We need a heavy-lift hexacopter: an electric drone with six rotors that takes 100 kg of hose, water or rescue kit to places a truck can't reach. It's for fire brigades and mountain rescue teams. We'd build about fifty a year, each to order, and most customers will own just the one. So damaged arms, rotors and legs have to come off with ordinary hand tools.

With the full load it should hover for 20 minutes on the packs these teams already have: 18 cells, 66.6 V, 36 Ah, 90 x 200 x 285 mm and about 9 kg each. Use as many as it takes. Peak thrust should be at least 1.5 times the take-off weight. Empty, without packs, I want 55 kg. It has to work from a 5.5 m pad, blade tips included, then fold by hand without tools to fit 1.9 x 1.7 m and 1.4 m high in a van. Their hooks and winches end in an M12 rod end to ISO 12240-4, 16 mm wide with a 32 mm head, and want 24 V at 150 W.

It'll work in rain and dust, IP54, from -20 to +50 °C. Somebody standing outside the rotors must be able to stop all six. One stuck contact in that stop mustn't keep them running, and one lost stop link mustn't bring the aircraft down. We're a small machining and assembly shop, and we can't lay up carbon here.

**Design reasoning**

**What 100 kg asks of six rotors**

I start with 55 kg of aircraft, 100 kg of load and six 9 kg packs, and size for 210 kg. Each rotor then hovers at 210 x 9.81 / 6 = 343 N. Six packs hold 6 x 36 Ah x 66.6 V = 14.4 kWh, of which I use 80%, or 11.5 kWh.

A 1.48 m rotor takes about 23 N m at 1,700 rpm, which is 4.1 kW at the shaft. With some 1.07 kW of losses in each arm the aircraft draws 31 kW, and hovers for 22 minutes. Induced power rises as the rotor shrinks: 1.2 m rotors would need about 38 kW and give 18 minutes. Four packs would lighten the aircraft to 192 kg and still give only 17. So I keep six packs and the large rotors.

With the motors 1,725 mm from the centre, neighbouring rotor circles stay 243 mm apart in plan, and the tips span 2 x (1,725 + 741) = 4,932 mm.

**Two storeys, so that the arms can pass**

A flat ring of six arms is the obvious frame, but it won't fold. The hinges are about 600 mm out. A folded arm's axis passes 383 mm from the centre, and there it would run into the next arm's fixed half. Folding downward fails too: the motor is 1,125 mm from its hinge, and the lower arms are only 680 mm above the ground.

So three arms lie at 680 mm and three at 1,080 mm, staggered by 60°. The lower ones fold anticlockwise and the upper ones clockwise, through 148°. The lower rotors stand on their arms and the upper ones hang under theirs, which puts the rotor planes at 804 and 956 mm. Each pod is rolled 2°, so that its thrust helps to yaw the aircraft: 343 N x sin 2° x 1.725 m = 21 N m, nearly as much again as the rotor's own torque.

**Tying the arms together**

At peak a rotor gives 600 N. If the arms were plain cantilevers, the core's clamps, 40 mm apart, would see 600 N x 1.61 m / 0.04 m = 24 kN. The two storeys offer a truss instead. Six diagonals join the arms 470 mm out, and three stays run from the core's middle deck down to the ends of the lower arms' fixed halves.

Taken as a pinned beam, an upper arm now presses 600 x 1,255 / 400 = 1.9 kN on the core, and its node pulls 2.5 kN on two diagonals, 1.9 kN each. A stay pushes with an estimated 5.4 kN. These loads decide the 8 mm middle deck; the other decks are 2.5 and 3 mm. All are laser-cut 7075.

The arms are bought carbon tube, 50 mm with a 2 mm wall. Where an outer tube leaves its fold socket the stress is 600 N x 1,085 mm / 3,480 mm³ = 187 MPa, and at an upper arm's node it is 216 MPa, before the notch of the 3.1 mm key hole there. Both want a proof load. The fittings are milled or turned, mostly in 7075 where the struts and folds load them and mostly in 6061 elsewhere.

**A joint that thrust can't open**

The hinge pin stands vertically beside the tube, so lift bends the joint but doesn't turn it. A link on the other side reaches over the butt faces. Its lever presses a roller against an adjustable bolt and goes past centre, for about 40 N on the handle. I expect up to 5 kN there at peak thrust, against the roller's 7 kN static rating. How hinge and latch share the bending has still to be worked out, and the joint proof-loaded. A ball-lock pin is the second catch.

Another pin, 6 mm in diameter, holds the folded arm. A pull of 100 N on the pod puts 100 x 1,125 / 27.3 = 4.1 kN on it, or 73 MPa in double shear. The leads part at a plug in the joint, so a damaged outer arm comes off whole. Beyond the plug they wind on to a small sheave as the arm folds, and an elastic cord draws the slack back.

**Turning slowly, and keeping cool**

A gearbox would let the motor be smaller, but would add six sets of gears to lubricate and seal. I choose direct-drive outrunners at 45 rpm/V, rated at 25 N m and 42 at peak. Hover takes 23 and peak thrust 41, so there is little to spare. Two 6003 bearings carry each hollow shaft.

Up to 850 W heats each motor. Vanes under the bell draw air in through the pod, past the bearing tower and a finned drum, and out through 42 rim holes. The controller sits on the tube beside the motor, under a skived heat sink in the air that the rotor moves.

The blades are bought in balanced pairs. At 2,250 rpm a 0.3 kg blade pulls with about 5 kN, which a 12 mm steel sleeve takes in shear; the bolt inside it only sets the folding friction.

**Packs, current and the stop**

Three bays on the lower arms hold two packs each, strapped to the brackets beneath, so the frame and not the plastic floor holds them down. Hover takes 465 A, 78 A for each motor. Two copper busbars share it out, with a fuse for every pack and every arm behind three screwed covers. A separate converter gives the payload 24 V and 8 A.

The stop has two channels, each with its own receiver and two relays in series. Either channel keeps a motor enabled, and both must open to stop it. One stuck contact can't keep a channel live, and one lost channel stops no rotor. A receiver that merely kept its state when its link failed would hold its channel live, and the remote stop would be dead. So a line across the hub board gives each receiver the command that the other's link brings, and it obeys that while its own link is lost.

**Making and building fifty**

Pod covers, body shells and battery bays run to 150 or 300 a year and are thin, drafted shells, so they are moulded. The head shell is moulded at only fifty a year, the weakest case for a mould. The lid is printed in nylon.

Assembly starts with the keel and lower arms, then busbars, upper decks and landing gear. Shells, bays and stays follow, then the diagonals and upper arms. Complete outer arms are pinned on half folded. Lugs and fuses go in through the three windows, the circuit board and flight controller through the top, and the blades last.

The landing gear is plain 28 mm tube without springs, held by six screws. Sprung legs would forgive more, but add weight and joints.

**Against the brief**

- **Empty mass, 55 kg:** missed. I estimate 57.5 kg of parts and 5.7 kg of leads, about 63 kg, so take-off is near 217 kg. The motors have no torque to spare and so can't shrink: will you accept 63 kg, plus what the changes below add?
- **100 kg payload:** to be tested. Hover at 217 kg takes about 95% of the motors' rated torque.
- **20 minutes:** about 21 at 217 kg; to be tested. The changes below may add about 7 kg: at 224 kg the hover takes 31 x (224 / 210)^1.5 = 34 kW, which leaves just 20 minutes. In the thinner air at 50 °C that becomes 34 x (323 / 288)^0.5 = 36 kW and 19 minutes: missed there, so the new motors must drive larger rotors.
- **Thrust, 1.5 times weight:** 3,600 / 2,130 N = 1.69 on paper; to be tested.
- **5.5 m pad:** met, 4.93 m.
- **Folded size:** met, about 1.67 x 1.46 m and 1.18 m high, against 1.9 x 1.7 and 1.4 m. Folding needs no tools.
- **Customers' packs:** met for size, two to a bay, with 91 x 203 mm for each. The rest is open: which plugs and CAN data do they have, and do they stand rain? If not ours, the sockets or software must change; if not rainproof, the bays need covers.
- **Rod end and supply:** met, with a 17 mm gap for 16 mm, a 12 mm pin and 192 W for 150.
- **Hand-tool repair:** met. Outer arms and rotors come off singly, the welded landing gear as one piece; an upper inner arm means opening the core, and a lower one taking much of it apart.
- **Stop:** missed with both radio links lost, otherwise to be tested. Either radio link alone can hold both channels live or open them both, so with one link lost the aircraft flies on and the remote stop still cuts all six motors. With both lost, the receivers keep their state, and the motors stay enabled until the flight controller has landed and stopped them; until then nobody can stop them from outside. That needs a third way to stop them, independent of both links.
- **IP54:** to be tested. The motors are open to the air and rely on varnish and bearing seals.
- **-20 to +50 °C:** missed at 50 °C with full load, otherwise to be tested. I expect windings near 150 °C on a 30 °C day, and no margin at 50 °C with full load. Before that test the motors need a larger stator or more cooling air, worked out at 50 °C for 217 kg plus what all the changes add; either may add weight.
- **Fifty a year:** the processes suit it; not costed. The moulds need prices first, and the head shell's a comparison with printing.

Two more weak spots remain. A loaded touchdown above roughly 0.45 m/s will bend the gear, so the flight controller must land it gently by altimeter. If that fails, it can tip with its rotors turning, so the legs need springs after all, sized and drop-tested for a loaded landing without the altimeter. And forward flight bends the rigid rotor hubs and shafts once a turn, which needs a fatigue test.

The model below has no sprung legs, cooler motors, larger rotors or third stop yet, and I won't release it until all are put right.

design.py (build123d, millimetres) builds the pieces and their assembly, and ends with product, the parts list, where each made piece names the folder of its shop programs. Its other words: bodies: what moves as one, the first standing still; joins: how the copies of a body hold; joints: a tree, each at 0 in the pose drawn; stops: copies that meet at the end of a range; cables: drawn only; order: each copy with the way it comes from, and how far; show: about six seconds of the product at work; carries: the load of its use; yearly: how many are made in a year; spec: the ratings, loads, sizes and flows of such a product; drives: what moves each axis; tools: tool points with their payload; balances: it walks, flies, swims or balances. Part 1 of 5:

FILE: design.py
"""Heavy-lift hexacopter: 100 kg payload, three arms high and three low, tied into a truss round a triangular core."""

import functools
import math

from build123d import *


# ---------------------------------------------------------------- layout
# An arm's frame has x outward along the tube and z toward its rotor; the upper arms are the lower ones turned over.
REACH = 1725                                # core axis to motor axis
Z_LOW, Z_UP = 680, 1080                     # arm levels
POD_ROLL = 2                                # each pod leans so that its thrust adds to its rotor's yaw torque
TUBE_D, TUBE_WALL = 50, 2
TUBE_START = 50                             # inner end of the arms
BOND, SEAT_BOND = 0.3, 0.04                 # gaps on the diameter: for epoxy, whose glass beads keep metal off carbon, and for retaining compound
SPLIT = 0.5                                 # each half of a clamp stops this short of the middle
PITCH = {3: 0.5, 4: 0.7, 5: 0.8, 6: 1, 8: 1.25}
CLEAR = {3: 3.4, 4: 4.5, 5: 5.5, 6: 6.6, 8: 9}
CROSS_HOLE, EYE_HOLE, PIVOT_HOLE = 5.1, 6.1, 8.1  # close holes for 5, 6 and 8 mm shanks
DRAFT = 1                                   # of moulded walls; the core tapers upward by it
SHUT_OFF = 3                                # the least lean of an edge along which a mould's halves shut
# Inside corners of the mouldings are rounded by half the wall or more, and the roots of ribs by a quarter

# ---------------------------------------------------------------- hubs and frame
CLAMP_W, CLAMP_H, CLAMP_T, CLAMP_BOLT = 76, 30, 10, 32
CLAMP_HOLLOW, CLAMP_HOLLOW_D = (21, 23), 9
CLAMP_X = (70, 110)                         # an anchor bolt passes through the tube at the inner clamp
CLAMP_LEAD = 1                              # the upper arms are pushed in through their clamps
TUBE_KEY_X, TUBE_KEY = 53, (4, 16)          # a spring pin in the mid deck enters a notch in the tube's end: it stops and clocks the arm
KEEL_T, DECK_T, MID_T, DECK_ARM, DECK_SPUR = 3, 2.5, 8, 84, 56
CLAMP_WINDOW, MODULE_WINDOW = (26, 52), (60, 42)  # lighten the decks between the clamps and under the avionics
DECK_EDGE = 0.3                             # the floor deck's rim and cable well are broken by so much, on both sides
HUB_TIP, TOP_TIP, TOP_SPUR, DECK_HUB, CABLE_WELL = 120, 190, 130, 85, 90
Z_KEEL, Z_FLOOR = Z_LOW - CLAMP_H - KEEL_T, Z_LOW + CLAMP_H
Z_MID, Z_TOP = Z_UP - CLAMP_H - MID_T, Z_UP + CLAMP_H
POST_D, POST_BORE, POST_L = 10, 4, Z_MID - Z_FLOOR - DECK_T
CLEVIS_W, CLEVIS_BASE, CLEVIS_BOLTS, CLEVIS_GAP, CLEVIS_CHEEK, CLEVIS_EYE, LOAD_PIN_D = 66, 14, 50, 17, 8, 40, 12
LOAD_PIN_HOLE, STANDOFF_HOLE = LOAD_PIN_D + 0.1, 4.2

# ---------------------------------------------------------------- red shells
WALL, HEAD_WALL = 2, 3
HEAD_FACE, HEAD_CORNER, EDGE_R, HEAD_R, SHELL_BLEND = 161, 233, 8, 12, 10
Z_SEAM, Z_EAVE, Z_RIM, Z_EAR = 1020, 1146, 1160, 1166
EAVE_IN = 10
PANEL_W, PANEL_Z, PANEL_TOP = 204, 1098, 145
NOTCH_X, NOTCH_Z = 192, 1135
COLLAR_D, COLLAR_X, NECK_D, NECK_X, COLLAR_HOLE, TUBE_PLAY = 76, 248, 62, 258, 56, 0.6
RING_CORD, RING_X, RING_GROOVE = 2, 242, (53.2, 2.7)  # the collars' O-rings are squeezed by a fifth
SOCKET_Y, SOCKET_Z, SOCKET_FLANGE, SOCKET_SCREWS = 57, 1054, (66, 28, 3), 54
SOCKET_NOSE = 4.5                           # a pack is lifted straight up past it
POLE_Y, POLE_D, POLE_L, POLE_HOLE = 12, 18, 20, 18.5
LID_FACE, LID_CORNER, HATCH_FACE, HATCH_CORNER = 144, 192, 132, 168
GASKET_T, GASKET_GAP = 3, 2                 # the lid's bosses stop it when the foam is squeezed by a third
LID_SCREW, LID_FACE_SCREW, LID_POST_D, LID_RIB = (181, 34), 121, 8, (3, 10)
Z_LID = Z_RIM + GASKET_GAP
BOSS_R, BOSS_TOP_R, BOSS_H, PAD_H, LID_BLEND = 76, 65, 20, 11, 2.5
ANTENNA_D, ANTENNA_H, ANTENNA_SCREWS = 104, 14, 58
BODY_FACE, BODY_CORNER, BELLY_CORNER, Z_BELLY, Z_BODY_TOP, SEAM_GAP = 157, 229, 150, 760, 1028, 0.3
WINDOW_W, WINDOW_Z, WINDOW_R, WINDOW_DEPTH, WINDOW_FRAME = 56, (797, 1000), 16, 16, (7, 1.5)
COVER_T, COVER_PLAY, COVER_SCREWS, COVER_BOSS_D = 3, 0.5, (807, 898.5, 990), 11  # each window's floor is a cover, behind which the fuses lie
ACCESS_W, ACCESS_Z = 45, ((816, 890), (907, 981))  # openings to the minus and the plus terminals
TAPE_T, TAPE_GAP, SEAM_TAPE_W, BELT_TAPE_W = 1.5, 1, 20, 6  # foam tape, squeezed by a third
FLOOR_GASKET, FLOOR_GAP, FLOOR_LEDGE, EDGE_DRAFT = (5, 10), 3.05, 3, 0.55
STAY_WAY, STAY_SEAL_T, STAY_SEAL_GRIP, STAY_SEAL_HOLE = (30, 36), 6, 1.5, (22, 28)
SCALLOP_X, SCALLOP_Y, SCALLOP_Z = 213, 46, (785, 925)
RIVET_NUT_D, RIVET_NUT_HEAD = 6, TAPE_GAP
LOOP_D, LOOP_Y, LOOP_Z, LOOP_SPAN, LOOP_OUT, LOOP_R = 10, 146, 930, 150, 28, 15

# ---------------------------------------------------------------- battery bays, each for two 18S 36 Ah packs; these are 90 x 200 x 285
BAY_W, BAY_X, Z_BAY, BAY_WALL, BAY_RIM = 229, 376, 725, 2, 244  # the rim turns outward
BAY_SIDE = ((390, 826), (305, 890))
BAY_BACK = ((112, 890), (78, 950), (62, 1007))
BAY_BACK_X, BAY_EMBOSS = BODY_FACE + RIVET_NUT_HEAD, 8
BAY_SCREWS = ((45, 985), (92, 865))
BRACKET_X, BRACKET_W, BRACKET_T, BRACKET_END, BRACKET_SCREW, BRACKET_BAR = (175, 320), 236, 10, 22, 96, 5
RUNNER_Y, RUNNER_H = (22, 102.5), 3.5       # the packs stand on these, clear of the screws' heads
PACK_Y, RAIL_H, GUIDE_RIBS = 16, 25, (160, 100)  # the packs' inner faces; a rail, and a rib on the back and front walls, keep them off the stay
WEBBING, WEBBING_Y, WEBBING_X, WEBBING_SLOT, BUCKLE = (25, 1.2), 62, (168.5, 365), (3, 30), (38, 33, 9)

# ---------------------------------------------------------------- truss
SLEEVE_X, SLEEVE_D, SLEEVE_RING_D, SLEEVE_RING = 361, 54, 60, 16
NODE_X, NODE_L, NODE_BOLT = 447, 52, 19
CAP_R, CAP_EAR, CAP_SEAT, CAP_COUNTERBORE, CAP_L, STRAP_L, STRAP_R = 29, 8, 9, 10, 12, 30, 27
CROWN_W, CROWN_H, CROWN_FOOT, CROWN_RIB, CROWN_FLOOR = 32, 35, 24.5, 3, 29.5  # the ribbed back of a node cap
TRUSS_X = 470                               # where the diagonals' axes meet the arms' axes
FIN_T, FIN_L, FIN_EYE, FIN_TIP = 8, 28, 48, 57
FIN_RUN = math.hypot(TRUSS_X * math.sin(math.radians(60)), Z_UP - Z_LOW)
FIN_LEAN = math.degrees(math.acos((Z_UP - Z_LOW) / FIN_RUN))
FIN_EYE_X = TRUSS_X - FIN_EYE * TRUSS_X / 2 / FIN_RUN
STRUT_D, STAY_D, STRUT_WALL = 20, 25, 1.5
END_NOSE, END_BODY, END_SPIGOT, END_FLATS, END_FLAT_L, END_WALLS = 10, 34, 30, 16, 12, 8
END_SLOT = {STRUT_D: 16, STAY_D: 12}        # a stay's slot ends inside the core, so that its seal meets a round shank
LUG_L, LUG_W, LUG_BASE, LUG_EYE, LUG_TOP, LUG_SCREW, STAY_TOP_X = 14, 54, 5, 16, 24, 20, 139
LUG_TOE, LUG_SPIGOT_X, LUG_SPIGOT_D, LUG_SPIGOT_H = (30, 10), 5, 12, 4

# ---------------------------------------------------------------- arm fold: x from the butt face, hinge at +y, latch at -y
FOLD_X, FOLD_ANGLE = 556, 148
BARREL, BARREL_FLAT, CABLE_WAY = 57, 27.6, 44
TUBE_SEAT, ROOT_SEAT, BULKHEAD_T = 8.5, 15, 3  # from the butt face to the outer and the inner tube's end; the arm's socket sits in the root's bulkhead
GUIDE_AT, GUIDE_R, GUIDE_W, GUIDE_RIM, GUIDE_WRAP = (25, 33.5), 22.5, 23.4, (1.6, 3.5), (113, 310)  # the sheave that the leads wind on as the arm folds
GUIDE_BORE, GUIDE_SUNK, GUIDE_PLAY = 41, 0.3, 0.1
ROOT_L, ROOT_HEAD, FORK_IN, FORK_OUT, ROOT_RIVET = 80, 20, 30, 37, -40
SOCKET_L, SOCKET_D, SOCKET_LUG, SOCKET_RIVET, LUG_SLOT, LUG_FLANK = 84, 56, 77, 58, 24, 55
SOCKET_POCKETS, SOCKET_POCKET, SOCKET_POCKET_Y, SOCKET_POCKET_Z = (10, 26), (13, 10), 20.5, 22.5
RIVET_D, RIVET_HOLE, RIVET_GRIP = 4.8, 4.9, 5.8  # blind rivets back up the bonds, and leave the bore free for the leads
HINGE, HINGE_R, HINGE_D, BUSH_D, BUSH_L, BUSH_FLANGE = (44, 35), 11, 12, 15, 16, 1.45
STOP_D, STOP_L, STOP_ALONG, STOP_HOLE = 8, 70, 24, 8.03  # dowel and bushes are bonded: that seals their seats, and leaves no hoop stress in the 7075
MILL_R = 9.5                                # inside corners of the fold halves
LINK_PIVOT, LEVER_PIVOT, LATCH_PIN, LATCH_HOLE = (-54, -43), (45, -48), 6, 6.03
LINK_EYE, LINK_IN, LINK_OUT, LINK_WEB_Y, LINK_WEB_T, LINK_WEB_H, LINK_WEB_X = 9, 14, 18, -55, 3, 52, (-55, 21)
LINK_STOP_X, LINK_NOTCH_X = 34, 23          # the web runs on to each side of the roller, and stops the lever when it is shut
LINK_ANGLE, LEVER_ANGLE = 115, 50
ROLLER_D, ROLLER_W, TOE_THROW, PAST_CENTRE = 19, 12, 13, 4.5  # NATV6 track roller
LEVER_T, LEVER_GRIP, LEVER_TAB, WAVE_T = 26.8, 18, 7, 0.5
SAFETY_AT, SAFETY_D, SAFETY_HOLE, SAFETY_SEAT = (63.5, -39), 5, 5.1, 5.6  # the pin ties the shut lever to a lug of the socket
SAFETY_LUG, SAFETY_LUG_END = (58, -45), 69  # that lug's inner corner and its end
STOW_AT, STOW_D, STOW_HOLE_D, STOW_SEAT, STOW_BOSS = (71, 39), 6, 6.1, 6.4, 8  # a second pin ties both lugs of the folded socket to both cheeks of the fork
ANVIL_L, ANVIL_H, ANVIL_Y, LATCH_FLAT = 14, 18, -47, -29

# ---------------------------------------------------------------- pod: x from the motor axis
SADDLE_L, SADDLE_W, SADDLE_TOP, SADDLE_PLATE, SPIGOT_D, SPIGOT_H = 84, 78, 32, 6, 30, 3
SADDLE_VENT_X, SADDLE_VENT = 23.5, (11, 44)
POD_CLAMP_X = (SADDLE_L - CAP_L) / 2
MOTOR_PCD, COVER_SCREW, TUBE_PAST, SPIGOT_BORE, TWIST_HOLE = 76, 34, 48, 25, 4.97
POD_RIM, POD_WALL, POD_FLARE, POD_NOSE_R = 48, 1.5, 1.4, 7
POD_SEAM_R, POD_SEAM = 80, (1.2, 0.5)       # the seam between the belly and the neck
POD_ROWS = (  # x, half width, height of the crease, half width of the keel, height of the keel
    (-117, 32, -13, 13, -31), (-102, 32, -13, 13, -31), (-86, 38, -11, 15, -32), (-58, 64, -3, 30, -34), (-18, 83, 3, 48, -35),
    (20, 83, 0, 51, -35), (58, 67, -12, 46, -34), (88, 42, -23, 35, -31))
SCOOP_EDGES = (((-46, 42), (5, 55), (62, 48)), ((62, 53), (5, 72), (-46, 48)))  # three points each, along the keel and along the crease
GILL_X, GILL_T, GILL_LEAN = (-4, 9, 22), 4, 25
ESC_X, ESC_W, ESC_Z, ESC_FLOOR, ESC_WALL, ESC_STRAP_X, ESC_PAD = (-238, -82), 57, (12, 56), 27.5, 1.5, -165, 15
ESC_TAIL_R, ESC_RECESS_X, ESC_RECESS = 8, (-209, -128), (22, 4.5, 12)
ESC_TAIL = ((ESC_X[0] + 5, ESC_Z[1]), (ESC_X[0], ESC_Z[1] - 12), (ESC_X[0], ESC_FLOOR), (ESC_X[0] + 14, ESC_Z[0]))
ESC_CABLE_X, ESC_CABLE_SLOT, ESC_LEAD_Z = -205, (34, 28), 42
PHASE_Y, PHASE_NOTCH, PHASE_PLUG_X = (-8, 0, 8), (26, 37), -176  # the notch's width and floor
PLUG, PHASE_PLUG, PLUG_BODY, PLUG_NOSE, PLUG_Z = (31, 13), (27, 13), 14, 8, 42.5
SINK_BASE, FIN_H, SINK_FINS, SINK_FIN_T, SINK_FIN_PITCH = 2, 18, 43, 0.6, 3
THERMAL_PAD, PAD_GAP = (118, 34, 0.5), 0.4

# ---------------------------------------------------------------- motor, 36 slots and 42 magnets
BELL_D, BELL_Z, BELL_WALL, BELL_TOP, BELL_WEB, BELL_SKIN = 154, (52, 86), 3, 100, 3, 2
BELL_VENTS, BELL_VENT_D, BELL_VENT_Z = 42, 9, 92
VANES, VANE_R, VANE_T, VANE_Z = 14, (31, 62), 1.5, 87.5  # a fan under the bell cap, whose vanes also rib its skin
BELL_SCREW, BELL_SINK = 16.5, 6.8
STATOR_D, STATOR_BORE, STATOR_Z, SLOTS, MAGNETS = 141, 100, (55, 81), 36, 42
COIL, COIL_END, SLOT_MOUTH = (13, 8.6), 4, 2.4
BEARING_BORE, BEARING_D, BEARING_W, BEARING_Z = 17, 35, 10, (36, 67)  # 6003-2RS, with FKM seals and grease for 150 C
TOWER_D, DRUM_WALL, CLIP_D, CLIP_T, CLIP_GROOVE = 42, 2, 37, 1.5, 1.6
SPOKES, SPOKE_T, SPOKE_H, SPOKE_BOSS = 6, 5, 21, 12
DRUM_FINS, DRUM_FIN, DRUM_FIN_H = 24, (19.5, 1), 28.5
FLANGE_D, FLANGE_T, PILOT_D, HUB_BOLT, SHAFT_THREAD, SHAFT_HOLLOW = 42, 6, 16, 11, 18, (10, 40)
RELIEF_R, RELIEF_DEPTH, RELIEF_W, RELIEF_RAMP = 0.6, 0.3, 2.5, 15  # DIN 509 E 0.6 x 0.3 at the shaft's shoulder
KEY_D, KEY_Z, RING_PIN_D, RING_PIN_Z, PIN_L = 3, 58, 2, 84, 6  # spring pins that back up the bonds of stator and magnet ring, and clock the nodes

# ---------------------------------------------------------------- rotor
BLADE_PIVOT, BLADE_Z, ROOT_R, ROOT_T, ROOT_RUN, BLADE_SLEEVE, BLADE_FOLD = 45, 124, 18, 12, 22, 12, 91
HUB_W, HUB_EAR, YOKE_T, WASHER_D, WASHER_T = 36, 10, 10, 32, 1
HUB_FOOT, EAR_BLEND, NUT_TRAP, NUT_TRAP_DEPTH = 20, 1.5, (22, 13.3), 5  # pockets under the ears hold the blade nuts by their flats
YOKE_RIB, YOKE_RIB_Y, SLEEVE_SEAT = (70, 2, 2.5), 4, 3.5
BLADE_ROWS = (  # radius, leading edge, trailing edge, pitch, thickness
    (62, 16, 16, 0, 10.5), (80, 17, 17, 2, 10.5), (105, 19, 27, 11, 10), (145, 23, 49, 20, 9), (190, 26, 65, 23, 8), (240, 26, 63, 22, 7.3),
    (330, 25, 57, 18, 6), (450, 23, 49, 14, 4.4), (580, 18, 41, 12, 3.7), (680, 12, 33, 10.5, 3.1), (720, 6, 30, 10, 2.7), (741, 0, 28, 10, 2.4))
BLADE_CAMBER, NOSE_LAND, TAIL_LAND = 0.04, 1.6, 1

# ---------------------------------------------------------------- landing gear
SKID_D, SKID_WALL, SKID_R, BRACE_D, BRACE_WALL = 28, 3, 60, 20, 2
SKID_X, SKID_Y, SKID_HUMP = (-486, -195, -65, 249, 385, 590), (362, 440), 155
LEG_TOP, LEG_SOCKET, LEG_BOLT, LEG_KNEE, LEG_CROSS, LEG_SHOULDER = 33, 70, 54, 112, 45, 150  # from the lower arms' axes
LEG_STRAP_H, LEG_STRAP_SCREWS = 18, 14
BRACE_Z, BRACE_VENT, LEG_SOCKET_D = (203, 270), 3, SKID_D + 0.4

# ---------------------------------------------------------------- electrics
BUS_W, BUS_T, BUS_Z, BUS_FLARE, BUS_BEND = 16, 2, (823, 914), 118, 2.5
TAB_X, TAB_W, TAB_H, TERMINAL_Y, TERMINAL_Z, FEED_X = 166, 42, 52, 11.5, (18, 42), 151
INSULATOR_X, INSULATOR_D, INSULATOR_THREAD = 134, 16, 15
CLINCH = {4: (5.4, 7.9, 2), 6: (8.7, 11, 4)}  # hole, body and height of the self-clinching nuts
LUG_T, LUG_REACH, POWER_D, POWER_BEND, SIGNAL_D, PHASE_D = 2.5, 26, 8.5, 28, 4, 6
WELL_POWER, WELL_SIGNAL = (33, 10), 20      # where the leads pass the floor
ARM_SIGNAL, SEAL_T, SEAL_GRIP, SEAL_SLIT = (7, -14), 1.5, 0.9, 0.4
ARM_SOCKET, ARM_SOCKET_FLANGE, ARM_SOCKET_SCREWS = (33, 15, 22), (40, 2), 27
BUNDLE, SHEATH_D, SHEATH_X, CORD_D = ((2.2, -4.5), (2.2, 4.5), (-4.4, 0)), 19, 190, 5  # minus, plus and signal in their sheath across the fold
SLACK_X, SLACK_R, SLACK_PITCH, SLACK_TURNS = 260, 16.5, 130, 4.5  # from the fold: an open helix that holds 163 of slack, of which folding takes 122
FUSE, FUSE_BUSH_T, SPRING_WASHER_T = (21, 11), 2, 1.5
UNIT_EAR, UNIT_BOSS = 3, (13, 10)
MODULE_X, MODULE_SCREWS, RADIO, RECEIVER, REMOTE, REMOTE_X = 134, 60, (76, 50, 18), (70, 45, 14), (28, 44, 16), (126, 158)
FLOOR_X, FLOOR_Y, SENSOR, SENSOR_SCREWS, CONVERTER, CONVERTER_X, CONVERTER_SCREWS = 122, 74, (26, 28), 38, (40, 70, 22), 106, 80
SENSOR_H, GLAND_D, GLAND_L = 16, 12, 22
COMPASS, COMPASS_Z, TIE = (9, 20, 40), 320, (4.8, 1)
BOARD_AF, BOARD_T, BOARD_SCREWS, STANDOFF_L, BOARD_PLUG_R, AUTOPILOT_PLUG_R = 124, 1.6, 54, 12, 53, 40
Z_BOARD = Z_TOP + STANDOFF_L
AUTOPILOT, DAMPER, DAMPER_AT = (56, 42, 16), (10, 8), (20, 14)
SIGNAL_HOLE, SIGNAL_HOLE_D, SWITCH_BUSH = 88, 26, 9

ON = (Align.CENTER, Align.CENTER, Align.MIN)
UNDER = (Align.CENTER, Align.CENTER, Align.MAX)
BOTH = (1, -1)
THIRDS = (0, 120, 240)
CORNERS = (60, 180, 300)


# ================================================================ drawing aids
def level(z):
    return Plane.XY.offset(z)


def across(x):
    """The plane square to x; its own x and y are the piece's y and z."""
    return Plane.YZ.offset(x)


def flank(y):
    """The plane square to y, facing -y; its own x and y are the piece's x and z."""
    return Plane.XZ.offset(-y)


def polar(r, degrees):
    return r * math.cos(math.radians(degrees)), r * math.sin(math.radians(degrees))


def turned(spots, angles):
    """Each spot, turned about the origin by each angle."""
    return [tuple(Vector(*p).rotate(Axis.Z, a))[:2] for a in angles for p in spots]


def pair(x, y):
    return [(x, y), (x, -y)]


def along(span):
    return [(span / 2, 0), (-span / 2, 0)]


def four(x, y):
    return pair(x, y) + pair(-x, y)


def mirrored(half):
    """A whole outline from its half at +x."""
    return [*half, *[(-x, y) for x, y in reversed(half) if x]]


def outline(plane, points, radius=0):
    with BuildSketch(plane) as s:
        Polygon(*points, align=None)
        if radius:
            fillet(s.vertices(), radius)
    return s.sketch


def ease(sketch, spots, radius):
    """Rounds the corners of a sketch that lie nearest to the spots."""
    fillet([sketch.vertices().sort_by_distance((*p, 0))[0] for p in spots], radius)


def creases(part, sense, least=40):
    """The edges at which faces turn by so many degrees or more: outside corners (sense 1) or inside ones (-1)."""
    sides = {}
    for face in part.faces():
        for edge in face.edges():
            sides.setdefault(edge, []).append(face.normal_at(edge @ 0.5))
    return ShapeList(edge for edge, n in sides.items() if n[0].get_angle(n[-1]) >= least and sense * n[0].cross(n[-1]).dot(edge % 0.5) > 0)


def block(x, y, z, mode=Mode.ADD):
    """A box between two values of each coordinate."""
    with Locations((sum(x) / 2, sum(y) / 2, sum(z) / 2)):
        Box(abs(x[1] - x[0]), abs(y[1] - y[0]), abs(z[1] - z[0]), mode=mode)


def studs(plane, spots, d, height, mode=Mode.ADD):
    """Cylinders that stand on the plane, or hang from it if the height is negative."""
    with Locations(*[plane.location * Pos(*p) for p in spots]):
        Cylinder(d / 2, abs(height), align=ON if height > 0 else UNDER, mode=mode)


def holes(plane, spots, d, depth):
    studs(plane, spots, d, depth, Mode.SUBTRACT)


def tapped(plane, spots, size, depth):
    """Blind threads, drilled two pitches deeper."""
    holes(plane, spots, size, depth)
    holes(plane, spots, size - PITCH[size], depth + math.copysign(2 * PITCH[size], depth))


def spun(points):
    """A body of revolution about z, from (radius, z) points."""
    with BuildPart() as p:
        revolve(outline(Plane.XZ, points), Axis.Z)
    return p.part


def ring(bore, d, z0, z1, edge=0.3):
    """A turned ring with broken edges."""
    a, b = bore / 2, d / 2
    return spun([(a, z0 + edge), (a + edge, z0), (b - edge, z0), (b, z0 + edge), (b, z1 - edge), (b - edge, z1), (a + edge, z1), (a, z1 - edge)])


def three_sided(face, corner):
    """The core's plan: a triangle with a face toward +x and its corners cut off."""
    return turned(pair(face, -(corner - face / 2) / math.sin(math.radians(60))), THIRDS)


def lean_in(z):
    """How far a drafted wall has leaned at this height, from where it passes the seam between head and body."""
    return (z - Z_SEAM) * math.tan(math.radians(DRAFT))


def leaning(x, sense=1):
    """The plane of such a wall, which leans toward -x (sense 1) or +x; its own x and y are the piece's y and z."""
    return Plane(Pos(x, 0, Z_SEAM) * Rot(0, -sense * DRAFT, 0) * Pos(0, 0, -Z_SEAM) * Plane.YZ.location)


def tangent(point, centre, r, side):
    """Where a line from the point touches the circle."""
    reach = Vector(*point) - Vector(*centre)
    return tuple(Vector(*centre) + reach.normalized().rotate(Axis.Z, side * math.degrees(math.acos(r / reach.length))) * r)[:2]


def notch(plane, z, r, half, end):
    """A flared notch: round about the height z, and so wide to each side at its open end."""
    side = 1 if end < z else -1
    with BuildSketch(plane) as s:
        Polygon(*mirrored([(0, z), tangent((half, end), (0, z), r, side), (half, end)]), align=None)
        with Locations((0, z)):
            Circle(r)
    return s.sketch


def mouth(plane, d, edge, sense):
    """The lead-in chamfer of a bore that starts at the plane's origin and runs along its normal (sense 1) or against it (-1)."""
    add(plane.location * spun([(0, 0), (d / 2 + edge, 0), (d / 2, sense * edge), (0, sense * edge)]), mode=Mode.SUBTRACT)


ORIGIN = [(0, 0)]


# ================================================================ hubs and frame
# At 600 N a rotor, each diagonal pulls 1.8 kN and each stay pushes 5.4 kN; a lower tube pulls 3 kN on its anchor bolt,
# and an upper tube presses 1.8 kN down on the mid deck. The posts hang the lower hub, packs and payload from that deck.
def star(sketch_tips):
    """Adds rounded legs (azimuths, length, width) to the open sketch."""
    for angles, tip, width in sketch_tips:
        with PolarLocations(tip / 2, 3, angles[0]):
            RectangleRounded(tip, width, 6)


ANCHOR = [(CLAMP_X[0], 0)]
INNER_BOLTS, OUTER_BOLTS = (pair(x, CLAMP_BOLT) for x in CLAMP_X)
HUB_BOLTS = ANCHOR + INNER_BOLTS + OUTER_BOLTS
POSTS = turned(OUTER_BOLTS, THIRDS)
INSULATORS, FEEDS = (turned([(x, 0)], CORNERS) for x in (INSULATOR_X, FEED_X))
SIGNAL_HOLES = turned([(SIGNAL_HOLE, 0)], THIRDS)
GLANDS = [Rot(0, 0, a) * Pos(FLOOR_X, FLOOR_Y) for a in (60, 180)]  # for the altimeter's and the camera's leads
PAYLOAD_SOCKET = Rot(0, 0, 180) * Pos(FLOOR_X, -FLOOR_Y)
CONVERTERS = [Rot(0, 0, a) * Pos(CONVERTER_X, 0) for a in (60, 300, 180)]
STOP_SWITCH = Rot(0, 0, 300) * Pos(FLOOR_X, FLOOR_Y)
FLOOR_SCREWS = [tuple((unit * Pos(*p)).position)[:2] for units, span in (([PAYLOAD_SOCKET], SENSOR_SCREWS), (CONVERTERS, CONVERTER_SCREWS)) for unit in units for p in pair(0, span / 2)]
MODULE_SEATS = [Rot(0, 0, a) * Pos(x, 0) for a, x in ((300, MODULE_X), (180, MODULE_X), *[(60, x) for x in REMOTE_X])]  # radio, RTK receiver, stop receivers
MODULE_HOLES = [tuple((seat * Pos(*p)).position)[:2] for seat in MODULE_SEATS for p in pair(0, MODULE_SCREWS / 2)]
TUBE_KEYS = turned([(TUBE_KEY_X, 0)], CORNERS)
BOARD_HOLES = turned([(BOARD_SCREWS, 0)], CORNERS)
RIM_SCREWS, FACE_SCREWS = turned(pair(*LID_SCREW), CORNERS), turned([(LID_FACE_SCREW, 0)], THIRDS)
LID_SCREWS = RIM_SCREWS + FACE_SCREWS


def windows(angles, x, size):
    """Cuts a window from three legs of the open sketch."""
    with PolarLocations(x, 3, angles[0]):
        RectangleRounded(*size, 8, mode=Mode.SUBTRACT)


def make_keel():
    with BuildPart() as p:
        with BuildSketch():
            star([(THIRDS, HUB_TIP, DECK_ARM)])
            Circle(DECK_ARM * 0.7)
            windows(THIRDS, sum(CLAMP_X) / 2, CLAMP_WINDOW)
        extrude(amount=KEEL_T)
        holes(Plane.XY, turned(HUB_BOLTS, THIRDS), CLEAR[5], KEEL_T)
        holes(Plane.XY, four(CLEVIS_BOLTS / 2, CLEVIS_BOLTS / 2), CLEAR[8], KEEL_T)
    return p.part


def floor_plan(inset=0):
    return outline(Plane.XY, three_sided(BODY_FACE - lean_in(Z_FLOOR) + FLOOR_LEDGE - inset, BELLY_CORNER + FLOOR_LEDGE - inset), EDGE_R)


def make_floor_deck():
    with BuildPart() as p:
        extrude(floor_plan(), DECK_T)
        holes(Plane.XY, ORIGIN, CABLE_WELL, DECK_T)
        chamfer(p.faces().filter_by(Axis.Z).edges(), DECK_EDGE)
        holes(Plane.XY, turned(HUB_BOLTS, THIRDS) + INSULATORS, CLEAR[5], DECK_T)
        holes(Plane.XY, [tuple(unit.position)[:2] for unit in [PAYLOAD_SOCKET, *CONVERTERS]], UNIT_BOSS[0] + 1, DECK_T)
        holes(Plane.XY, [tuple(gland.position)[:2] for gland in GLANDS], GLAND_D + 0.3, DECK_T)
        holes(Plane.XY, [tuple(STOP_SWITCH.position)[:2]], 6.2, DECK_T)
        holes(Plane.XY, FLOOR_SCREWS, 3, DECK_T)
    return p.part


def make_floor_gasket():
    """Closed-cell EPDM foam, at its free thickness, glued round the floor deck's edge; the body shells stand on it"""
    with BuildPart() as p:
        extrude(floor_plan() - floor_plan(FLOOR_GASKET[1]), FLOOR_GASKET[0])
    return p.part


def slit(spot, d, azimuth):
    """A hole of the open seal that grips a lead of diameter d, and a slit to the edge, through which the finished lead is laid in."""
    holes(Plane.XY, [spot], SEAL_GRIP * d, SEAL_T)
    with Locations(Pos(*spot) * Rot(0, 0, azimuth)):
        block((0, CABLE_WELL), (-SEAL_SLIT / 2, SEAL_SLIT / 2), (0, SEAL_T), Mode.SUBTRACT)


def make_well_seal():
    """Glued over the floor deck's cable well and along its slits; it grips the lower arms' leads"""
    with BuildPart() as p:
        Cylinder(CABLE_WELL / 2 + 8, SEAL_T, align=ON)
        for a in THIRDS:
            for spot, d in zip(turned([*pair(*WELL_POWER), (WELL_SIGNAL, 0)], [a]), (POWER_D, POWER_D, SIGNAL_D)):
                slit(spot, d, a)
    return p.part


def make_mid_deck():
    """The stays bear on its three spurs, and the upper arms between them."""
    with BuildPart() as p:
        with BuildSketch() as s:
            star([(CORNERS, HUB_TIP, DECK_ARM), (THIRDS, HUB_TIP, DECK_ARM), (THIRDS, STAY_TOP_X + LUG_L / 2, DECK_SPUR)])
            ease(s, turned(pair(HUB_TIP, DECK_SPUR / 2), THIRDS), 4)
            ease(s, [polar(DECK_ARM, a) for a in range(30, 360, 60)], 6)
            windows(CORNERS, sum(CLAMP_X) / 2, CLAMP_WINDOW)
        extrude(amount=MID_T)
        holes(Plane.XY, ORIGIN, CABLE_WELL, MID_T)
        holes(Plane.XY, SIGNAL_HOLES, SIGNAL_HOLE_D, MID_T)
        holes(Plane.XY, POSTS, CLEAR[5], MID_T)
        holes(Plane.XY, TUBE_KEYS, TUBE_KEY[0], MID_T)
        holes(Plane.XY, turned(HUB_BOLTS, CORNERS) + turned(pair(STAY_TOP_X, LUG_SCREW), THIRDS), 5, MID_T)
        holes(Plane.XY, turned([(STAY_TOP_X - LUG_SPIGOT_X, 0)], THIRDS), LUG_SPIGOT_D, MID_T)
    return p.part


def make_top_deck():
    with BuildPart() as p:
        with BuildSketch():
            star([(CORNERS, TOP_TIP, DECK_ARM), (THIRDS, TOP_SPUR, DECK_SPUR)])
            Circle(DECK_HUB)
            windows(CORNERS, sum(CLAMP_X) / 2, CLAMP_WINDOW)
            windows(CORNERS, (CLAMP_X[1] + TOP_TIP) / 2, MODULE_WINDOW)
        extrude(amount=DECK_T)
        holes(Plane.XY, ORIGIN, CABLE_WELL, DECK_T)
        holes(Plane.XY, SIGNAL_HOLES, SIGNAL_HOLE_D, DECK_T)
        holes(Plane.XY, turned(HUB_BOLTS, CORNERS), CLEAR[5], DECK_T)
        holes(Plane.XY, BOARD_HOLES, STANDOFF_HOLE, DECK_T)  # self-clinching M3 standoffs
        holes(Plane.XY, LID_SCREWS, CLEAR[4], DECK_T)
        holes(Plane.XY, MODULE_HOLES, 3, DECK_T)
    return p.part


def make_tube_clamp():
    with BuildPart() as p:
        block((-CLAMP_T / 2, CLAMP_T / 2), (-CLAMP_W / 2, CLAMP_W / 2), (SPLIT, CLAMP_H))
        chamfer(p.edges().filter_by(Axis.X), 1)
        holes(across(-CLAMP_T), ORIGIN, TUBE_D, 2 * CLAMP_T)
        for s in BOTH:
            mouth(across(s * CLAMP_T / 2), TUBE_D, CLAMP_LEAD, -s)
        holes(across(-CLAMP_T), mirrored([CLAMP_HOLLOW]), CLAMP_HOLLOW_D, 2 * CLAMP_T)
        holes(Plane.XY, pair(0, CLAMP_BOLT), CLEAR[5], CLAMP_H)
        holes(Plane.XY, ORIGIN, CROSS_HOLE, CLAMP_H)
    return p.part


def pillar(d, length, thread, depth):
    with BuildPart() as p:
        Cylinder(d / 2, length, align=ON)
        tapped(Plane.XY, ORIGIN, thread, depth)
        tapped(level(length), ORIGIN, thread, -depth)
    return p.part


def make_post():
    with BuildPart() as p:
        add(pillar(POST_D, POST_L, 5, 12))
        holes(Plane.XY, ORIGIN, POST_BORE, POST_L)
    return p.part


LID_POST_L = Z_RIM - HEAD_WALL - Z_TOP - DECK_T


def make_lid_post():
    return pillar(LID_POST_D, LID_POST_L, 4, 10)


def make_payload_clevis():
    """Hangs under the keel on four M8; an M12 rod end to ISO 12240-4, 16 wide with a 32 mm head, swivels between the cheeks."""
    with BuildPart() as p:
        with BuildSketch():
            RectangleRounded(CLEVIS_W, CLEVIS_W, 8)
        extrude(amount=-CLEVIS_BASE)
        with BuildSketch(level(-CLEVIS_BASE)):
            with Locations(*pair(0, (CLEVIS_GAP + CLEVIS_CHEEK) / 2)):
                RectangleRounded(32, CLEVIS_CHEEK, 2)
        extrude(amount=CLEVIS_BASE - CLEVIS_EYE - 13)
        holes(Plane.XY, four(CLEVIS_BOLTS / 2, CLEVIS_BOLTS / 2), 8, -CLEVIS_BASE)
        holes(flank(CLEVIS_W / 2), [(0, -CLEVIS_EYE)], LOAD_PIN_HOLE, CLEVIS_W)
    return p.part


# ================================================================ red shells: drawn about the core's axis, head and lid with a face toward +x, the body with a corner
# Foam closes every way into the core: gaskets under lid, covers and body, tape on the body's seams and under the head's skirt, and a seal round each stay.
Z_BODY, WINDOW_X, COVER_X = Z_FLOOR + DECK_T + FLOOR_GAP, BODY_CORNER - WINDOW_DEPTH - COVER_T - GASKET_GAP, BODY_CORNER - WINDOW_DEPTH - COVER_T
STAY_TOP = Vector(STAY_TOP_X, 0, Z_MID - LUG_EYE)
STAY_FOOT = Vector(FOLD_X - ROOT_HEAD / 2, 0, Z_LOW + FORK_OUT + LUG_EYE)
Z_STAY = round(STAY_TOP.Z - (HEAD_FACE - HEAD_WALL / 2 - STAY_TOP.X) * (STAY_TOP.Z - STAY_FOOT.Z) / (STAY_FOOT.X - STAY_TOP.X), 1)  # where the stays pass the walls


def stay_way(sense):
    """Room for the stay's seal in the walls, open upward (sense 1) or downward."""
    r, high = STAY_WAY[0] / 2, STAY_WAY[1] / 2
    with BuildPart() as p:
        extrude(notch(across(HEAD_FACE - 12), Z_STAY - (high - r) * sense, r, r + 0.5, Z_STAY + 25 * sense), 20, dir=(1, 0, 0))
    return p.part


def make_stay_seal():
    """Closed-cell EPDM foam, at its free size: it is stretched over the stay's end and glued to it, and squeezed between the notches of body and head"""
    with BuildPart() as p:
        with BuildSketch():
            SlotOverall(STAY_WAY[1] + 2 * STAY_SEAL_GRIP, STAY_WAY[0] + 2 * STAY_SEAL_GRIP, rotation=90)
            SlotOverall(*STAY_SEAL_HOLE[::-1], rotation=90, mode=Mode.SUBTRACT)
        extrude(amount=STAY_SEAL_T)
    return p.part


@functools.cache
def head_form(inset):
    """The head's outside (inset 0), or the room inside it."""
    face, corner, panel = HEAD_FACE - inset, HEAD_CORNER - inset, PANEL_W / 2 + inset
    rows = ((Z_SEAM - inset, lean_in(Z_SEAM - inset)), (Z_EAVE - inset / 2, lean_in(Z_EAVE - inset / 2)), (Z_EAR - inset, EAVE_IN))
    with BuildPart() as p:
        loft([outline(level(z), three_sided(face - step, corner - step), HEAD_R - inset) for z, step in rows], ruled=True)
        fillet(p.edges().filter_by_position(Axis.Z, rows[1][0] - 1, rows[1][0] + 1), SHELL_BLEND - inset)
        loft([outline(level(Z_RIM - inset + z), three_sided(HEAD_FACE + 5, LID_CORNER + 0.5 + inset + z / 10)) for z in (0, 10)], mode=Mode.SUBTRACT)
        if not inset:
            fillet(creases(p.part, -1), HEAD_WALL / 2)
        for a in THIRDS:
            loft([outline(level(z), turned([(x, y), (x, -y), (face + 5, -y), (face + 5, y)], [a]), 0 if inset else HEAD_WALL / 2)
                  for x, y, z in ((face, panel - 0.7, PANEL_Z - 4), (PANEL_TOP - inset, panel + 0.7, Z_EAR + 1))], mode=Mode.SUBTRACT)
        for a in CORNERS:
            with BuildPart(mode=Mode.SUBTRACT) as scoop:
                loft([outline(Plane(Rot(0, 0, a) * across(x).location), mirrored([(floor + inset, z - 1.3 * inset), (top + inset, Z_EAR + 1)]))
                      for x, z, floor, top in ((NOTCH_X - 1 - inset, Z_RIM + 1, 16, 21), (HEAD_CORNER + 1, NOTCH_Z, 8, 38))])
                if not inset:
                    fillet(scoop.edges().sort_by(Axis.Z)[1:3], HEAD_WALL / 2)
        if inset:  # the shell's inside corners
            fillet(creases(p.part, 1).filter_by_position(Axis.Z, PANEL_Z, Z_EAR), HEAD_WALL / 2)
    return p.part


def hatch():
    with BuildPart() as p:
        extrude(outline(level(Z_RIM), three_sided(HATCH_FACE, HATCH_CORNER), EDGE_R), -10, taper=-3)
    return p.part


def head_moulding():
    """Its rim is clamped between the lid's bosses and six posts."""
    with BuildPart() as p:
        add(head_form(0))
        add([head_form(HEAD_WALL), hatch(), *[Rot(0, 0, a) * stay_way(-1) for a in THIRDS]], mode=Mode.SUBTRACT)
        holes(level(Z_RIM), RIM_SCREWS, CLEAR[4], -HEAD_WALL)
    return p.part


def make_head_shell():
    with BuildPart() as p:
        add(head_moulding())
        for a in THIRDS:
            face = Plane(Rot(0, 0, a) * leaning(HEAD_FACE + 1).location)
            for y, d in ((SOCKET_SCREWS / 2, CLEAR[3]), (POLE_Y, POLE_HOLE)):
                holes(face, [(s * SOCKET_Y + t * y, SOCKET_Z) for s in BOTH for t in BOTH], d, -2 * HEAD_WALL)
            holes(Plane(Rot(0, 0, a + 60) * across(HEAD_CORNER).location), [(0, Z_UP)], COLLAR_HOLE, -2 * HEAD_WALL)
    return p.part


COLLAR_SEAT = round(HEAD_CORNER - lean_in(Z_UP - COLLAR_D / 2), 1)


def make_arm_collar():
    """Glued into the head's corner, round an upper arm; z is the distance from the core's axis."""
    bore, spigot, neck, rim, start = (TUBE_D + TUBE_PLAY) / 2, (COLLAR_HOLE - BOND) / 2, NECK_D / 2, COLLAR_D / 2, COLLAR_SEAT - 5
    floor, near, far = RING_GROOVE[0] / 2, RING_X - RING_GROOVE[1] / 2, RING_X + RING_GROOVE[1] / 2
    return spun([(bore, start), (spigot - 0.5, start), (spigot, start + 0.5), (spigot, COLLAR_SEAT), (rim, COLLAR_SEAT), (rim, COLLAR_X - 2), (rim - 2, COLLAR_X),
                 (neck, COLLAR_X), (neck, NECK_X - 1), (neck - 1, NECK_X), (bore + 1, NECK_X), (bore, NECK_X - 1), (bore, far), (floor, far), (floor, near), (bore, near)])


def lid_pad(inset, height):
    """One of the three raised pads, with its pocket; with an inset, the room under it."""
    def plan(z, shrink):
        with BuildSketch(level(z)) as s:
            Polygon(*pair(62 + shrink, 79 - 1.7 * shrink), *pair(157 - shrink, -27 + 0.6 * shrink), align=None)
            Circle(90 + shrink, mode=Mode.SUBTRACT)
            fillet(s.vertices().group_by(Axis.X)[-1], 12 - shrink)
            fillet(s.vertices().group_by(Axis.X)[0], 3.5 - shrink / 2)
        return s.sketch
    pocket = [(110 - inset, -30 - 1.7 * inset), (136 + inset, -16 - 0.6 * inset), (136 + inset, 16 + 0.6 * inset), (110 - inset, 30 + 1.7 * inset)]
    with BuildPart() as p:
        loft([plan(-inset / 2, inset), plan(height, inset + 3)], ruled=True)
        extrude(outline(level(-5), pocket, 3 + inset), 30, mode=Mode.SUBTRACT)
        if not inset:
            fillet(p.edges().group_by(Axis.Z)[-1], LID_BLEND)
    return p.part


def lid_boss():
    """A stepped dome over the antenna."""
    steps = [(BOSS_R - 2, WALL + 9), (BOSS_TOP_R + 4, WALL + 11), (BOSS_TOP_R, WALL + BOSS_H)]
    with BuildPart() as p:
        with BuildSketch(Plane.XZ) as s:
            Polygon((0, WALL), (BOSS_R, WALL), *steps, (0, WALL + BOSS_H), align=None)
            ease(s, steps, LID_BLEND)
        revolve(axis=Axis.Z)
    return p.part


def make_lid():
    antenna_screws = turned([(ANTENNA_SCREWS, 0)], THIRDS)
    with BuildPart() as p:
        extrude(outline(Plane.XY, three_sided(LID_FACE, LID_CORNER), EDGE_R), WALL)
        add(lid_boss())
        with PolarLocations(0, 3, CORNERS[0]):
            add(lid_pad(0, WALL + PAD_H))
            add(lid_pad(WALL, PAD_H), mode=Mode.SUBTRACT)
        add(spun([(0, 0), (BOSS_R - WALL, 0), (BOSS_R - 4, 9), (BOSS_TOP_R + 2, 11.5), (BOSS_TOP_R - 2, BOSS_H), (0, BOSS_H)]), mode=Mode.SUBTRACT)
        studs(level(4), antenna_screws, 8, BOSS_H - 3)
        holes(level(4), antenna_screws, 2.4, 10)
        rib = [outline(Plane.XY, three_sided(HATCH_FACE - inset, HATCH_CORNER - inset), EDGE_R - 2) for inset in (2, 2 + LID_RIB[0])]
        extrude(rib[0] - rib[1], LID_RIB[1], dir=(0, 0, -1))
        studs(Plane.XY, RIM_SCREWS, LID_POST_D, -GASKET_GAP)
        studs(Plane.XY, FACE_SCREWS, 14, -GASKET_GAP - HEAD_WALL)
        holes(level(WALL), LID_SCREWS, CLEAR[4], -LID_RIB[1])
    return p.part


def make_lid_gasket():
    """Closed-cell EPDM foam, at its free thickness."""
    with BuildPart() as p:
        extrude(outline(Plane.XY, three_sided(LID_FACE - 1, LID_CORNER - 1), EDGE_R), GASKET_T)
        extrude(outline(Plane.XY, three_sided(HATCH_FACE + 1, HATCH_CORNER + 1), EDGE_R), GASKET_T, mode=Mode.SUBTRACT)
        holes(Plane.XY, RIM_SCREWS, LID_POST_D + 0.6, GASKET_T)
    return p.part


def recess(x, y, z, width, radius, inset):
    """A drafted recess, with its floor at x and its middle at y, between two heights."""
    with BuildPart() as p:
        for depth, grow in ((0, inset), (30, inset + 1)):
            with BuildSketch(across(x - inset + depth)):
                with Locations((y, sum(z) / 2)):
                    RectangleRounded(width + 2 * grow, z[1] - z[0] + 2 * grow, radius + grow)
        loft()
        if inset:  # the wall stays even round the floor's edge
            fillet(p.edges().group_by(Axis.X)[0], WALL / 2 + inset)
    return p.part


def body_plan(z, corner, inset):
    return outline(level(z), turned(three_sided(BODY_FACE - inset - lean_in(z), corner), [60]), EDGE_R - inset)

def body_form(inset):
    """The body's outside (inset 0), or the room inside it, with the framed window and the scallops of its corner at +x."""
    rows = ((Z_BODY - inset / 5, BELLY_CORNER - 2.3 * inset), (Z_BELLY + inset / 2, BODY_CORNER - inset), (Z_BODY_TOP + inset, BODY_CORNER - inset))
    wide, deep = WINDOW_FRAME
    with BuildPart() as p:
        loft([body_plan(z, corner, inset) for z, corner in rows], ruled=True)
        add(recess(WINDOW_X, 0, WINDOW_Z, WINDOW_W, WINDOW_R, inset), mode=Mode.SUBTRACT)
        add(recess(BODY_CORNER - deep, 0, (WINDOW_Z[0] - wide, WINDOW_Z[1] + wide), WINDOW_W + 2 * wide, WINDOW_R + wide, inset), mode=Mode.SUBTRACT)
        scallop = recess(SCALLOP_X, SCALLOP_Y + 20, SCALLOP_Z, 40, 12, inset)
        add([scallop, scallop.mirror(Plane.XZ)], mode=Mode.SUBTRACT)
        if inset:  # the shell's inside corners
            fillet(creases(p.part, 1).filter_by_position(Axis.X, WINDOW_X, BODY_CORNER).filter_by_position(Axis.Z, Z_BELLY, Z_SEAM), WALL / 2)
        else:  # the recesses' floors are rounded, and the top and bottom edges drafted
            fillet(creases(p.part, -1), WALL / 2)
            x, rise = (BODY_FACE / 2, BODY_CORNER + 1), (BODY_CORNER - BODY_FACE / 2) * math.tan(math.radians(EDGE_DRAFT))
            for z, sense in ((Z_BODY, 1), (Z_BODY_TOP, -1)):
                extrude(outline(Plane.XZ, [(x[0], z), (x[1], z + sense * rise), (x[1], z - sense), (x[0], z - sense)]), BODY_CORNER, both=True, mode=Mode.SUBTRACT)
    return p.part


def keep_a_third():
    """Cuts the open part down to a third of the body, from the middle of one face to the middle of the next."""
    extrude(outline(level(Z_FLOOR), [(x + SEAM_GAP / 2, y) for x, y in ((0, 0), polar(500, -60), polar(500, 60))]), Z_RIM - Z_FLOOR, mode=Mode.INTERSECT)
    add([Rot(0, 0, 60 * s) * stay_way(1) for s in BOTH], mode=Mode.SUBTRACT)


COVER_HOLES = [(0, z) for z in COVER_SCREWS]


def access(plane):
    with BuildSketch(plane) as s:
        for low, high in ACCESS_Z:
            with Locations((0, (low + high) / 2)):
                RectangleRounded(ACCESS_W, high - low, 8)
    return s.sketch


def body_bosses():
    """With the rivet nuts' heads, they stop the cover when its gasket is squeezed by a third."""
    with BuildPart() as p:
        studs(across(WINDOW_X), COVER_HOLES, COVER_BOSS_D, GASKET_GAP - RIVET_NUT_HEAD)
    return p.part


def body_moulding():
    with BuildPart() as p:
        add(body_form(0))
        add(body_form(WALL), mode=Mode.SUBTRACT)
        keep_a_third()
        extrude(access(across(WINDOW_X)), -WALL, mode=Mode.SUBTRACT)
        add(body_bosses())
    return p.part


def make_body_shell():
    with BuildPart() as p:
        add(body_moulding())
        for s in BOTH:
            face = Plane(Rot(0, 0, -60 * s) * leaning(BODY_FACE).location)
            holes(face.offset(1), [(s * y, z) for y, z in BAY_SCREWS], RIVET_NUT_D, -2 * WALL)
            holes(face.offset(1), [(s * LOOP_Y, LOOP_Z + t * LOOP_SPAN / 2) for t in BOTH], CLEAR[5], -2 * WALL)
        holes(across(COVER_X), COVER_HOLES, RIVET_NUT_D, -GASKET_GAP - WALL)
    return p.part


def cover_plate(thick, hole):
    """Its y is the height in the aircraft."""
    with BuildPart() as p:
        with BuildSketch():
            with Locations((0, sum(WINDOW_Z) / 2)):
                RectangleRounded(WINDOW_W - 2 * COVER_PLAY, WINDOW_Z[1] - WINDOW_Z[0] - 2 * COVER_PLAY, WINDOW_R - COVER_PLAY)
        extrude(amount=thick)
        holes(Plane.XY, COVER_HOLES, hole, thick)
    return p.part


def make_fuse_cover():
    return cover_plate(COVER_T, CLEAR[4])


def make_cover_gasket():
    """Closed-cell EPDM foam, at its free thickness"""
    with BuildPart() as p:
        add(cover_plate(GASKET_T, COVER_BOSS_D + 0.4))
        extrude(access(Plane.XY), GASKET_T, mode=Mode.SUBTRACT)
    return p.part


def make_belt_tape():
    """Runs round the top of a body shell, under the head's skirt"""
    with BuildPart() as p:
        for inset, mode in ((-TAPE_T, Mode.ADD), (0, Mode.SUBTRACT)):
            loft([body_plan(z, BODY_CORNER - inset, inset) for z in (Z_SEAM, Z_SEAM + BELT_TAPE_W)], ruled=True, mode=mode)
        keep_a_third()
    return p.part


def make_seam_tape():
    """Covers the seam between two body shells, behind a bay; its y is the height in the aircraft"""
    with BuildPart() as p:
        block((-SEAM_TAPE_W / 2, SEAM_TAPE_W / 2), (Z_FLOOR + DECK_T + FLOOR_GASKET[0], Z_STAY - STAY_WAY[1] / 2), (0, TAPE_T))
    return p.part


LOOP_CORNERS = [(-LOOP_SPAN / 2, 0), (-LOOP_SPAN / 2, LOOP_OUT), (LOOP_SPAN / 2, LOOP_OUT), (LOOP_SPAN / 2, 0)]


def make_strap_loop():
    """Guards the body's corner beside a bay; it stands on z = 0 and lies along x."""
    with BuildPart() as p:
        with BuildLine(Plane.XZ) as path:
            FilletPolyline(*LOOP_CORNERS, radius=LOOP_R)
        with BuildSketch(Plane(origin=(-LOOP_SPAN / 2, 0, 0))):
            Circle(LOOP_D / 2)
        sweep(path=path.line)
        tapped(Plane.XY, [(s * LOOP_SPAN / 2, 0) for s in BOTH], 5, 10)
    return p.part


# ================================================================ battery bays
BAY_BACK_SCREWS = [(s * y, z) for y, z in BAY_SCREWS for s in BOTH]


def bay_form(inset):
    """A bay's outside (inset 0), or the room inside it, up to the height of its sides."""
    heights, embossing = (Z_BAY + inset, BAY_SIDE[1][1] + inset), []
    side = [(BAY_BACK_X - lean_in(z) + inset, z) for z in heights] + [(BAY_X + lean_in(z) - inset, z) for z in reversed(heights)]
    for out, narrower in ((-1, 0), (BAY_EMBOSS, 6)):
        edge = narrower + 0.6 * inset
        embossing.append(outline(leaning(BAY_X + out - inset, -1), mirrored([(74 - edge, 760 + edge), (106 - 1.5 * edge, BAY_SIDE[0][1] + 20)])))
    with BuildPart() as p:
        extrude(outline(Plane.XZ, side), BAY_W, both=True)
        extrude(outline(Plane.YZ, mirrored([(BAY_W / 2 + lean_in(z) - inset, z) for z in heights])), BAY_X, both=True, mode=Mode.INTERSECT)
        fillet(p.faces().sort_by(Axis.X)[-1].edges().sort_by(Axis.Z)[1:3], 5 - inset)
        if not inset:
            fillet(p.edges().group_by(Axis.Z)[0], 1.5 * BAY_WALL)
        loft(embossing, ruled=True)
        fillet(creases(p.part, 1 if inset else -1).filter_by_position(Axis.Z, Z_BAY, BAY_SIDE[0][1] + 10), BAY_WALL / 2)
    return p.part


RIB_DRAFT = math.tan(math.radians(0.55))


def bay_rib(x, y, height, thick):
    """Stands on the bay's floor between two values of x."""
    floor, top = Z_BAY + BAY_WALL, thick / 2 - height * RIB_DRAFT
    with BuildPart() as p:
        extrude(outline(across(x[0]), [(y - thick / 2, floor), (y + thick / 2, floor), (y + top, floor + height), (y - top, floor + height)]), x[1] - x[0], dir=(1, 0, 0))
    return p.part


def bay_moulding():
    (front, low), (knee, top), floor = *BAY_SIDE, Z_BAY + BAY_WALL
    rim_end = top + (low - top) * (BAY_X - 6 - knee) / (front - knee)
    with BuildPart() as p:
        add(bay_form(0))
        back, slope = [(BAY_BACK_X - lean_in(z), z) for z in (top - BAY_WALL, top)], [(knee, top), (BAY_X - 6, rim_end)]
        extrude(outline(Plane.XZ, back + slope + [(x, z - BAY_WALL) for x, z in reversed(slope)]), BAY_RIM / 2, both=True)
        fillet(creases(p.part, -1).filter_by_position(Axis.X, BAY_BACK_X, BAY_X - 10), BAY_WALL / 2)
        add(bay_form(BAY_WALL), mode=Mode.SUBTRACT)
        extrude(outline(Plane.XZ, [*BAY_SIDE, (front, top)]), BAY_RIM, both=True, mode=Mode.SUBTRACT)
        extrude(outline(leaning(BAY_BACK_X), mirrored([(BAY_BACK[0][0], top - 1), *BAY_BACK])), BAY_WALL, dir=(1, 0, 0))
        near, far = BAY_BACK_X - lean_in(floor) + BAY_WALL, BAY_X + lean_in(floor) - BAY_WALL
        mid_wall = bay_form(BAY_WALL / 2)
        for s in BOTH:
            for y in RUNNER_Y:
                add(bay_rib((near - 1, far + 1), s * y, RUNNER_H, 2))
            add(bay_rib((near - 1, far + 1), s * (PACK_Y - 1), RAIL_H, 2))
            for (wall, sense), height in zip(((near, 1), (far, -1)), GUIDE_RIBS):
                thick = 1.2 + 2 * height * RIB_DRAFT
                side = [(wall - 15 * sense, floor), (wall + 14 * sense, floor), (wall + 11 * sense, floor + height - 12), (wall, floor + height), (wall - 15 * sense, floor + height)]
                add(bay_rib((near - 15, far + 15), s * (PACK_Y - thick / 2), height, thick) & extrude(outline(Plane.XZ, side), BAY_W, both=True, mode=Mode.PRIVATE) & mid_wall)
        fillet(creases(p.part, -1).filter_by_position(Axis.Y, -RUNNER_Y[1] - 2, RUNNER_Y[1] + 2), BAY_WALL / 4)  # the ribs' roots
        add(stay_way(1), mode=Mode.SUBTRACT)
        holes(level(Z_BAY), [q for x in BRACKET_X for q in pair(x, BRACKET_SCREW)], CLEAR[5], BAY_WALL)
        with BuildSketch(level(Z_BAY)):  # drains, and slots for the straps
            with Locations(*[q for x in (215, 248, 281) for q in pair(x, WEBBING_Y)]):
                SlotOverall(70, 16, rotation=90)
            with Locations(*[q for x in WEBBING_X for q in pair(x, WEBBING_Y)]):
                RectangleRounded(*WEBBING_SLOT, 1)
        extrude(amount=BAY_WALL, mode=Mode.SUBTRACT)
    return p.part


def make_battery_bay():
    with BuildPart() as p:
        add(bay_moulding())
        holes(leaning(BAY_BACK_X - 1), BAY_BACK_SCREWS, CLEAR[4], 2 * BAY_WALL)
    return p.part


def make_bay_bracket():
    top, half = Z_BAY - Z_LOW, BRACKET_W / 2
    with BuildPart() as p:
        with BuildSketch(Plane.YZ) as s:
            Polygon(*mirrored([(CLAMP_W / 2, SPLIT), (half, top - BRACKET_END), (half, top)]), align=None)
            ease(s, [(t * half, top - BRACKET_END) for t in BOTH], 4)
            Circle(TUBE_D / 2, mode=Mode.SUBTRACT)
            for t in BOTH:
                add(outline(Plane.XY, [(t * 40, 7), (t * 88, 21), (t * 88, top - BRACKET_BAR), (t * 40, top - BRACKET_BAR)], 5), mode=Mode.SUBTRACT)
            with Locations((0, top - 10)):
                SlotOverall(66, 11, mode=Mode.SUBTRACT)
        extrude(amount=BRACKET_T / 2, both=True)
        tapped(level(SPLIT), pair(0, CLAMP_BOLT), 5, 14)
        tapped(level(top), pair(0, BRACKET_SCREW), 5, -12)
    return p.part


# ================================================================ arms and truss
def tube(d, wall, length):
    with BuildPart() as p:
        with BuildSketch():
            Circle(d / 2)
            Circle(d / 2 - wall, mode=Mode.SUBTRACT)
        extrude(amount=length)
    return p.part


INNER_L = FOLD_X - ROOT_SEAT - TUBE_START
OUTER_START = FOLD_X + TUBE_SEAT
OUTER_L = REACH + TUBE_PAST - OUTER_START


def make_inner_tube():
    with BuildPart() as p:
        add(Plane.YZ.location * tube(TUBE_D, TUBE_WALL, INNER_L))
        holes(level(-TUBE_D), [(CLAMP_X[0] - TUBE_START, 0)], CROSS_HOLE, 2 * TUBE_D)
        holes(level(-TUBE_D), [(FOLD_X + ROOT_RIVET - TUBE_START, 0)], RIVET_HOLE, 2 * TUBE_D)
        holes(Plane.XY, [(NODE_X - TUBE_START, 0)], KEY_D + 0.1, TUBE_D)
        extrude(notch(Plane(Rot(0, 0, -90)), TUBE_KEY_X - TUBE_START, TUBE_KEY[0] / 2 + 0.05, TUBE_KEY[0], -1), TUBE_D, dir=(0, 0, 1), mode=Mode.SUBTRACT)
    return p.part


def outer_tube(roll):
    """At 600 N it is bent to 190 MPa."""
    pod = Plane(Pos(REACH - OUTER_START, 0, 0) * Rot(roll, 0, 0))
    with BuildPart() as p:
        add(Plane.YZ.location * tube(TUBE_D, TUBE_WALL, OUTER_L))
        holes(level(-TUBE_D), [(SOCKET_RIVET - TUBE_SEAT, 0)], RIVET_HOLE, 2 * TUBE_D)
        holes(pod, ORIGIN, CORD_D + 0.5, -TUBE_D)  # the shock cord is knotted behind it
        holes(pod, [(POD_CLAMP_X, 0)], CROSS_HOLE, TUBE_D)
        with BuildSketch(pod):
            with Locations((ESC_CABLE_X, 0)):
                SlotOverall(*ESC_CABLE_SLOT)
        extrude(amount=TUBE_D, mode=Mode.SUBTRACT)
    return p.part


def make_lower_tube():
    return outer_tube(-POD_ROLL)


def make_upper_tube():
    return outer_tube(POD_ROLL)


SLEEVE_L = NODE_X - NODE_L / 2 - SLEEVE_X


def make_tube_sleeve():
    """Bonded on the inner tube; the node bears against it when the diagonals pull inward."""
    a, b, c = (TUBE_D + BOND) / 2, SLEEVE_D / 2, SLEEVE_RING_D / 2
    return spun([(a, 0), (c - 1, 0), (c, 1), (c, SLEEVE_RING - 1), (b, SLEEVE_RING + 2), (b, SLEEVE_L), (a + 0.5, SLEEVE_L), (a, SLEEVE_L - 0.5)])


def finish_cap(length, screws):
    """Bores the open part for the tube, and drills and counterbores it for its M5 screws."""
    holes(across(-length), ORIGIN, TUBE_D, 2 * length)
    holes(Plane.XY, screws, CLEAR[5], -CAP_SEAT)
    holes(level(-CAP_SEAT), screws, CAP_COUNTERBORE, -40)
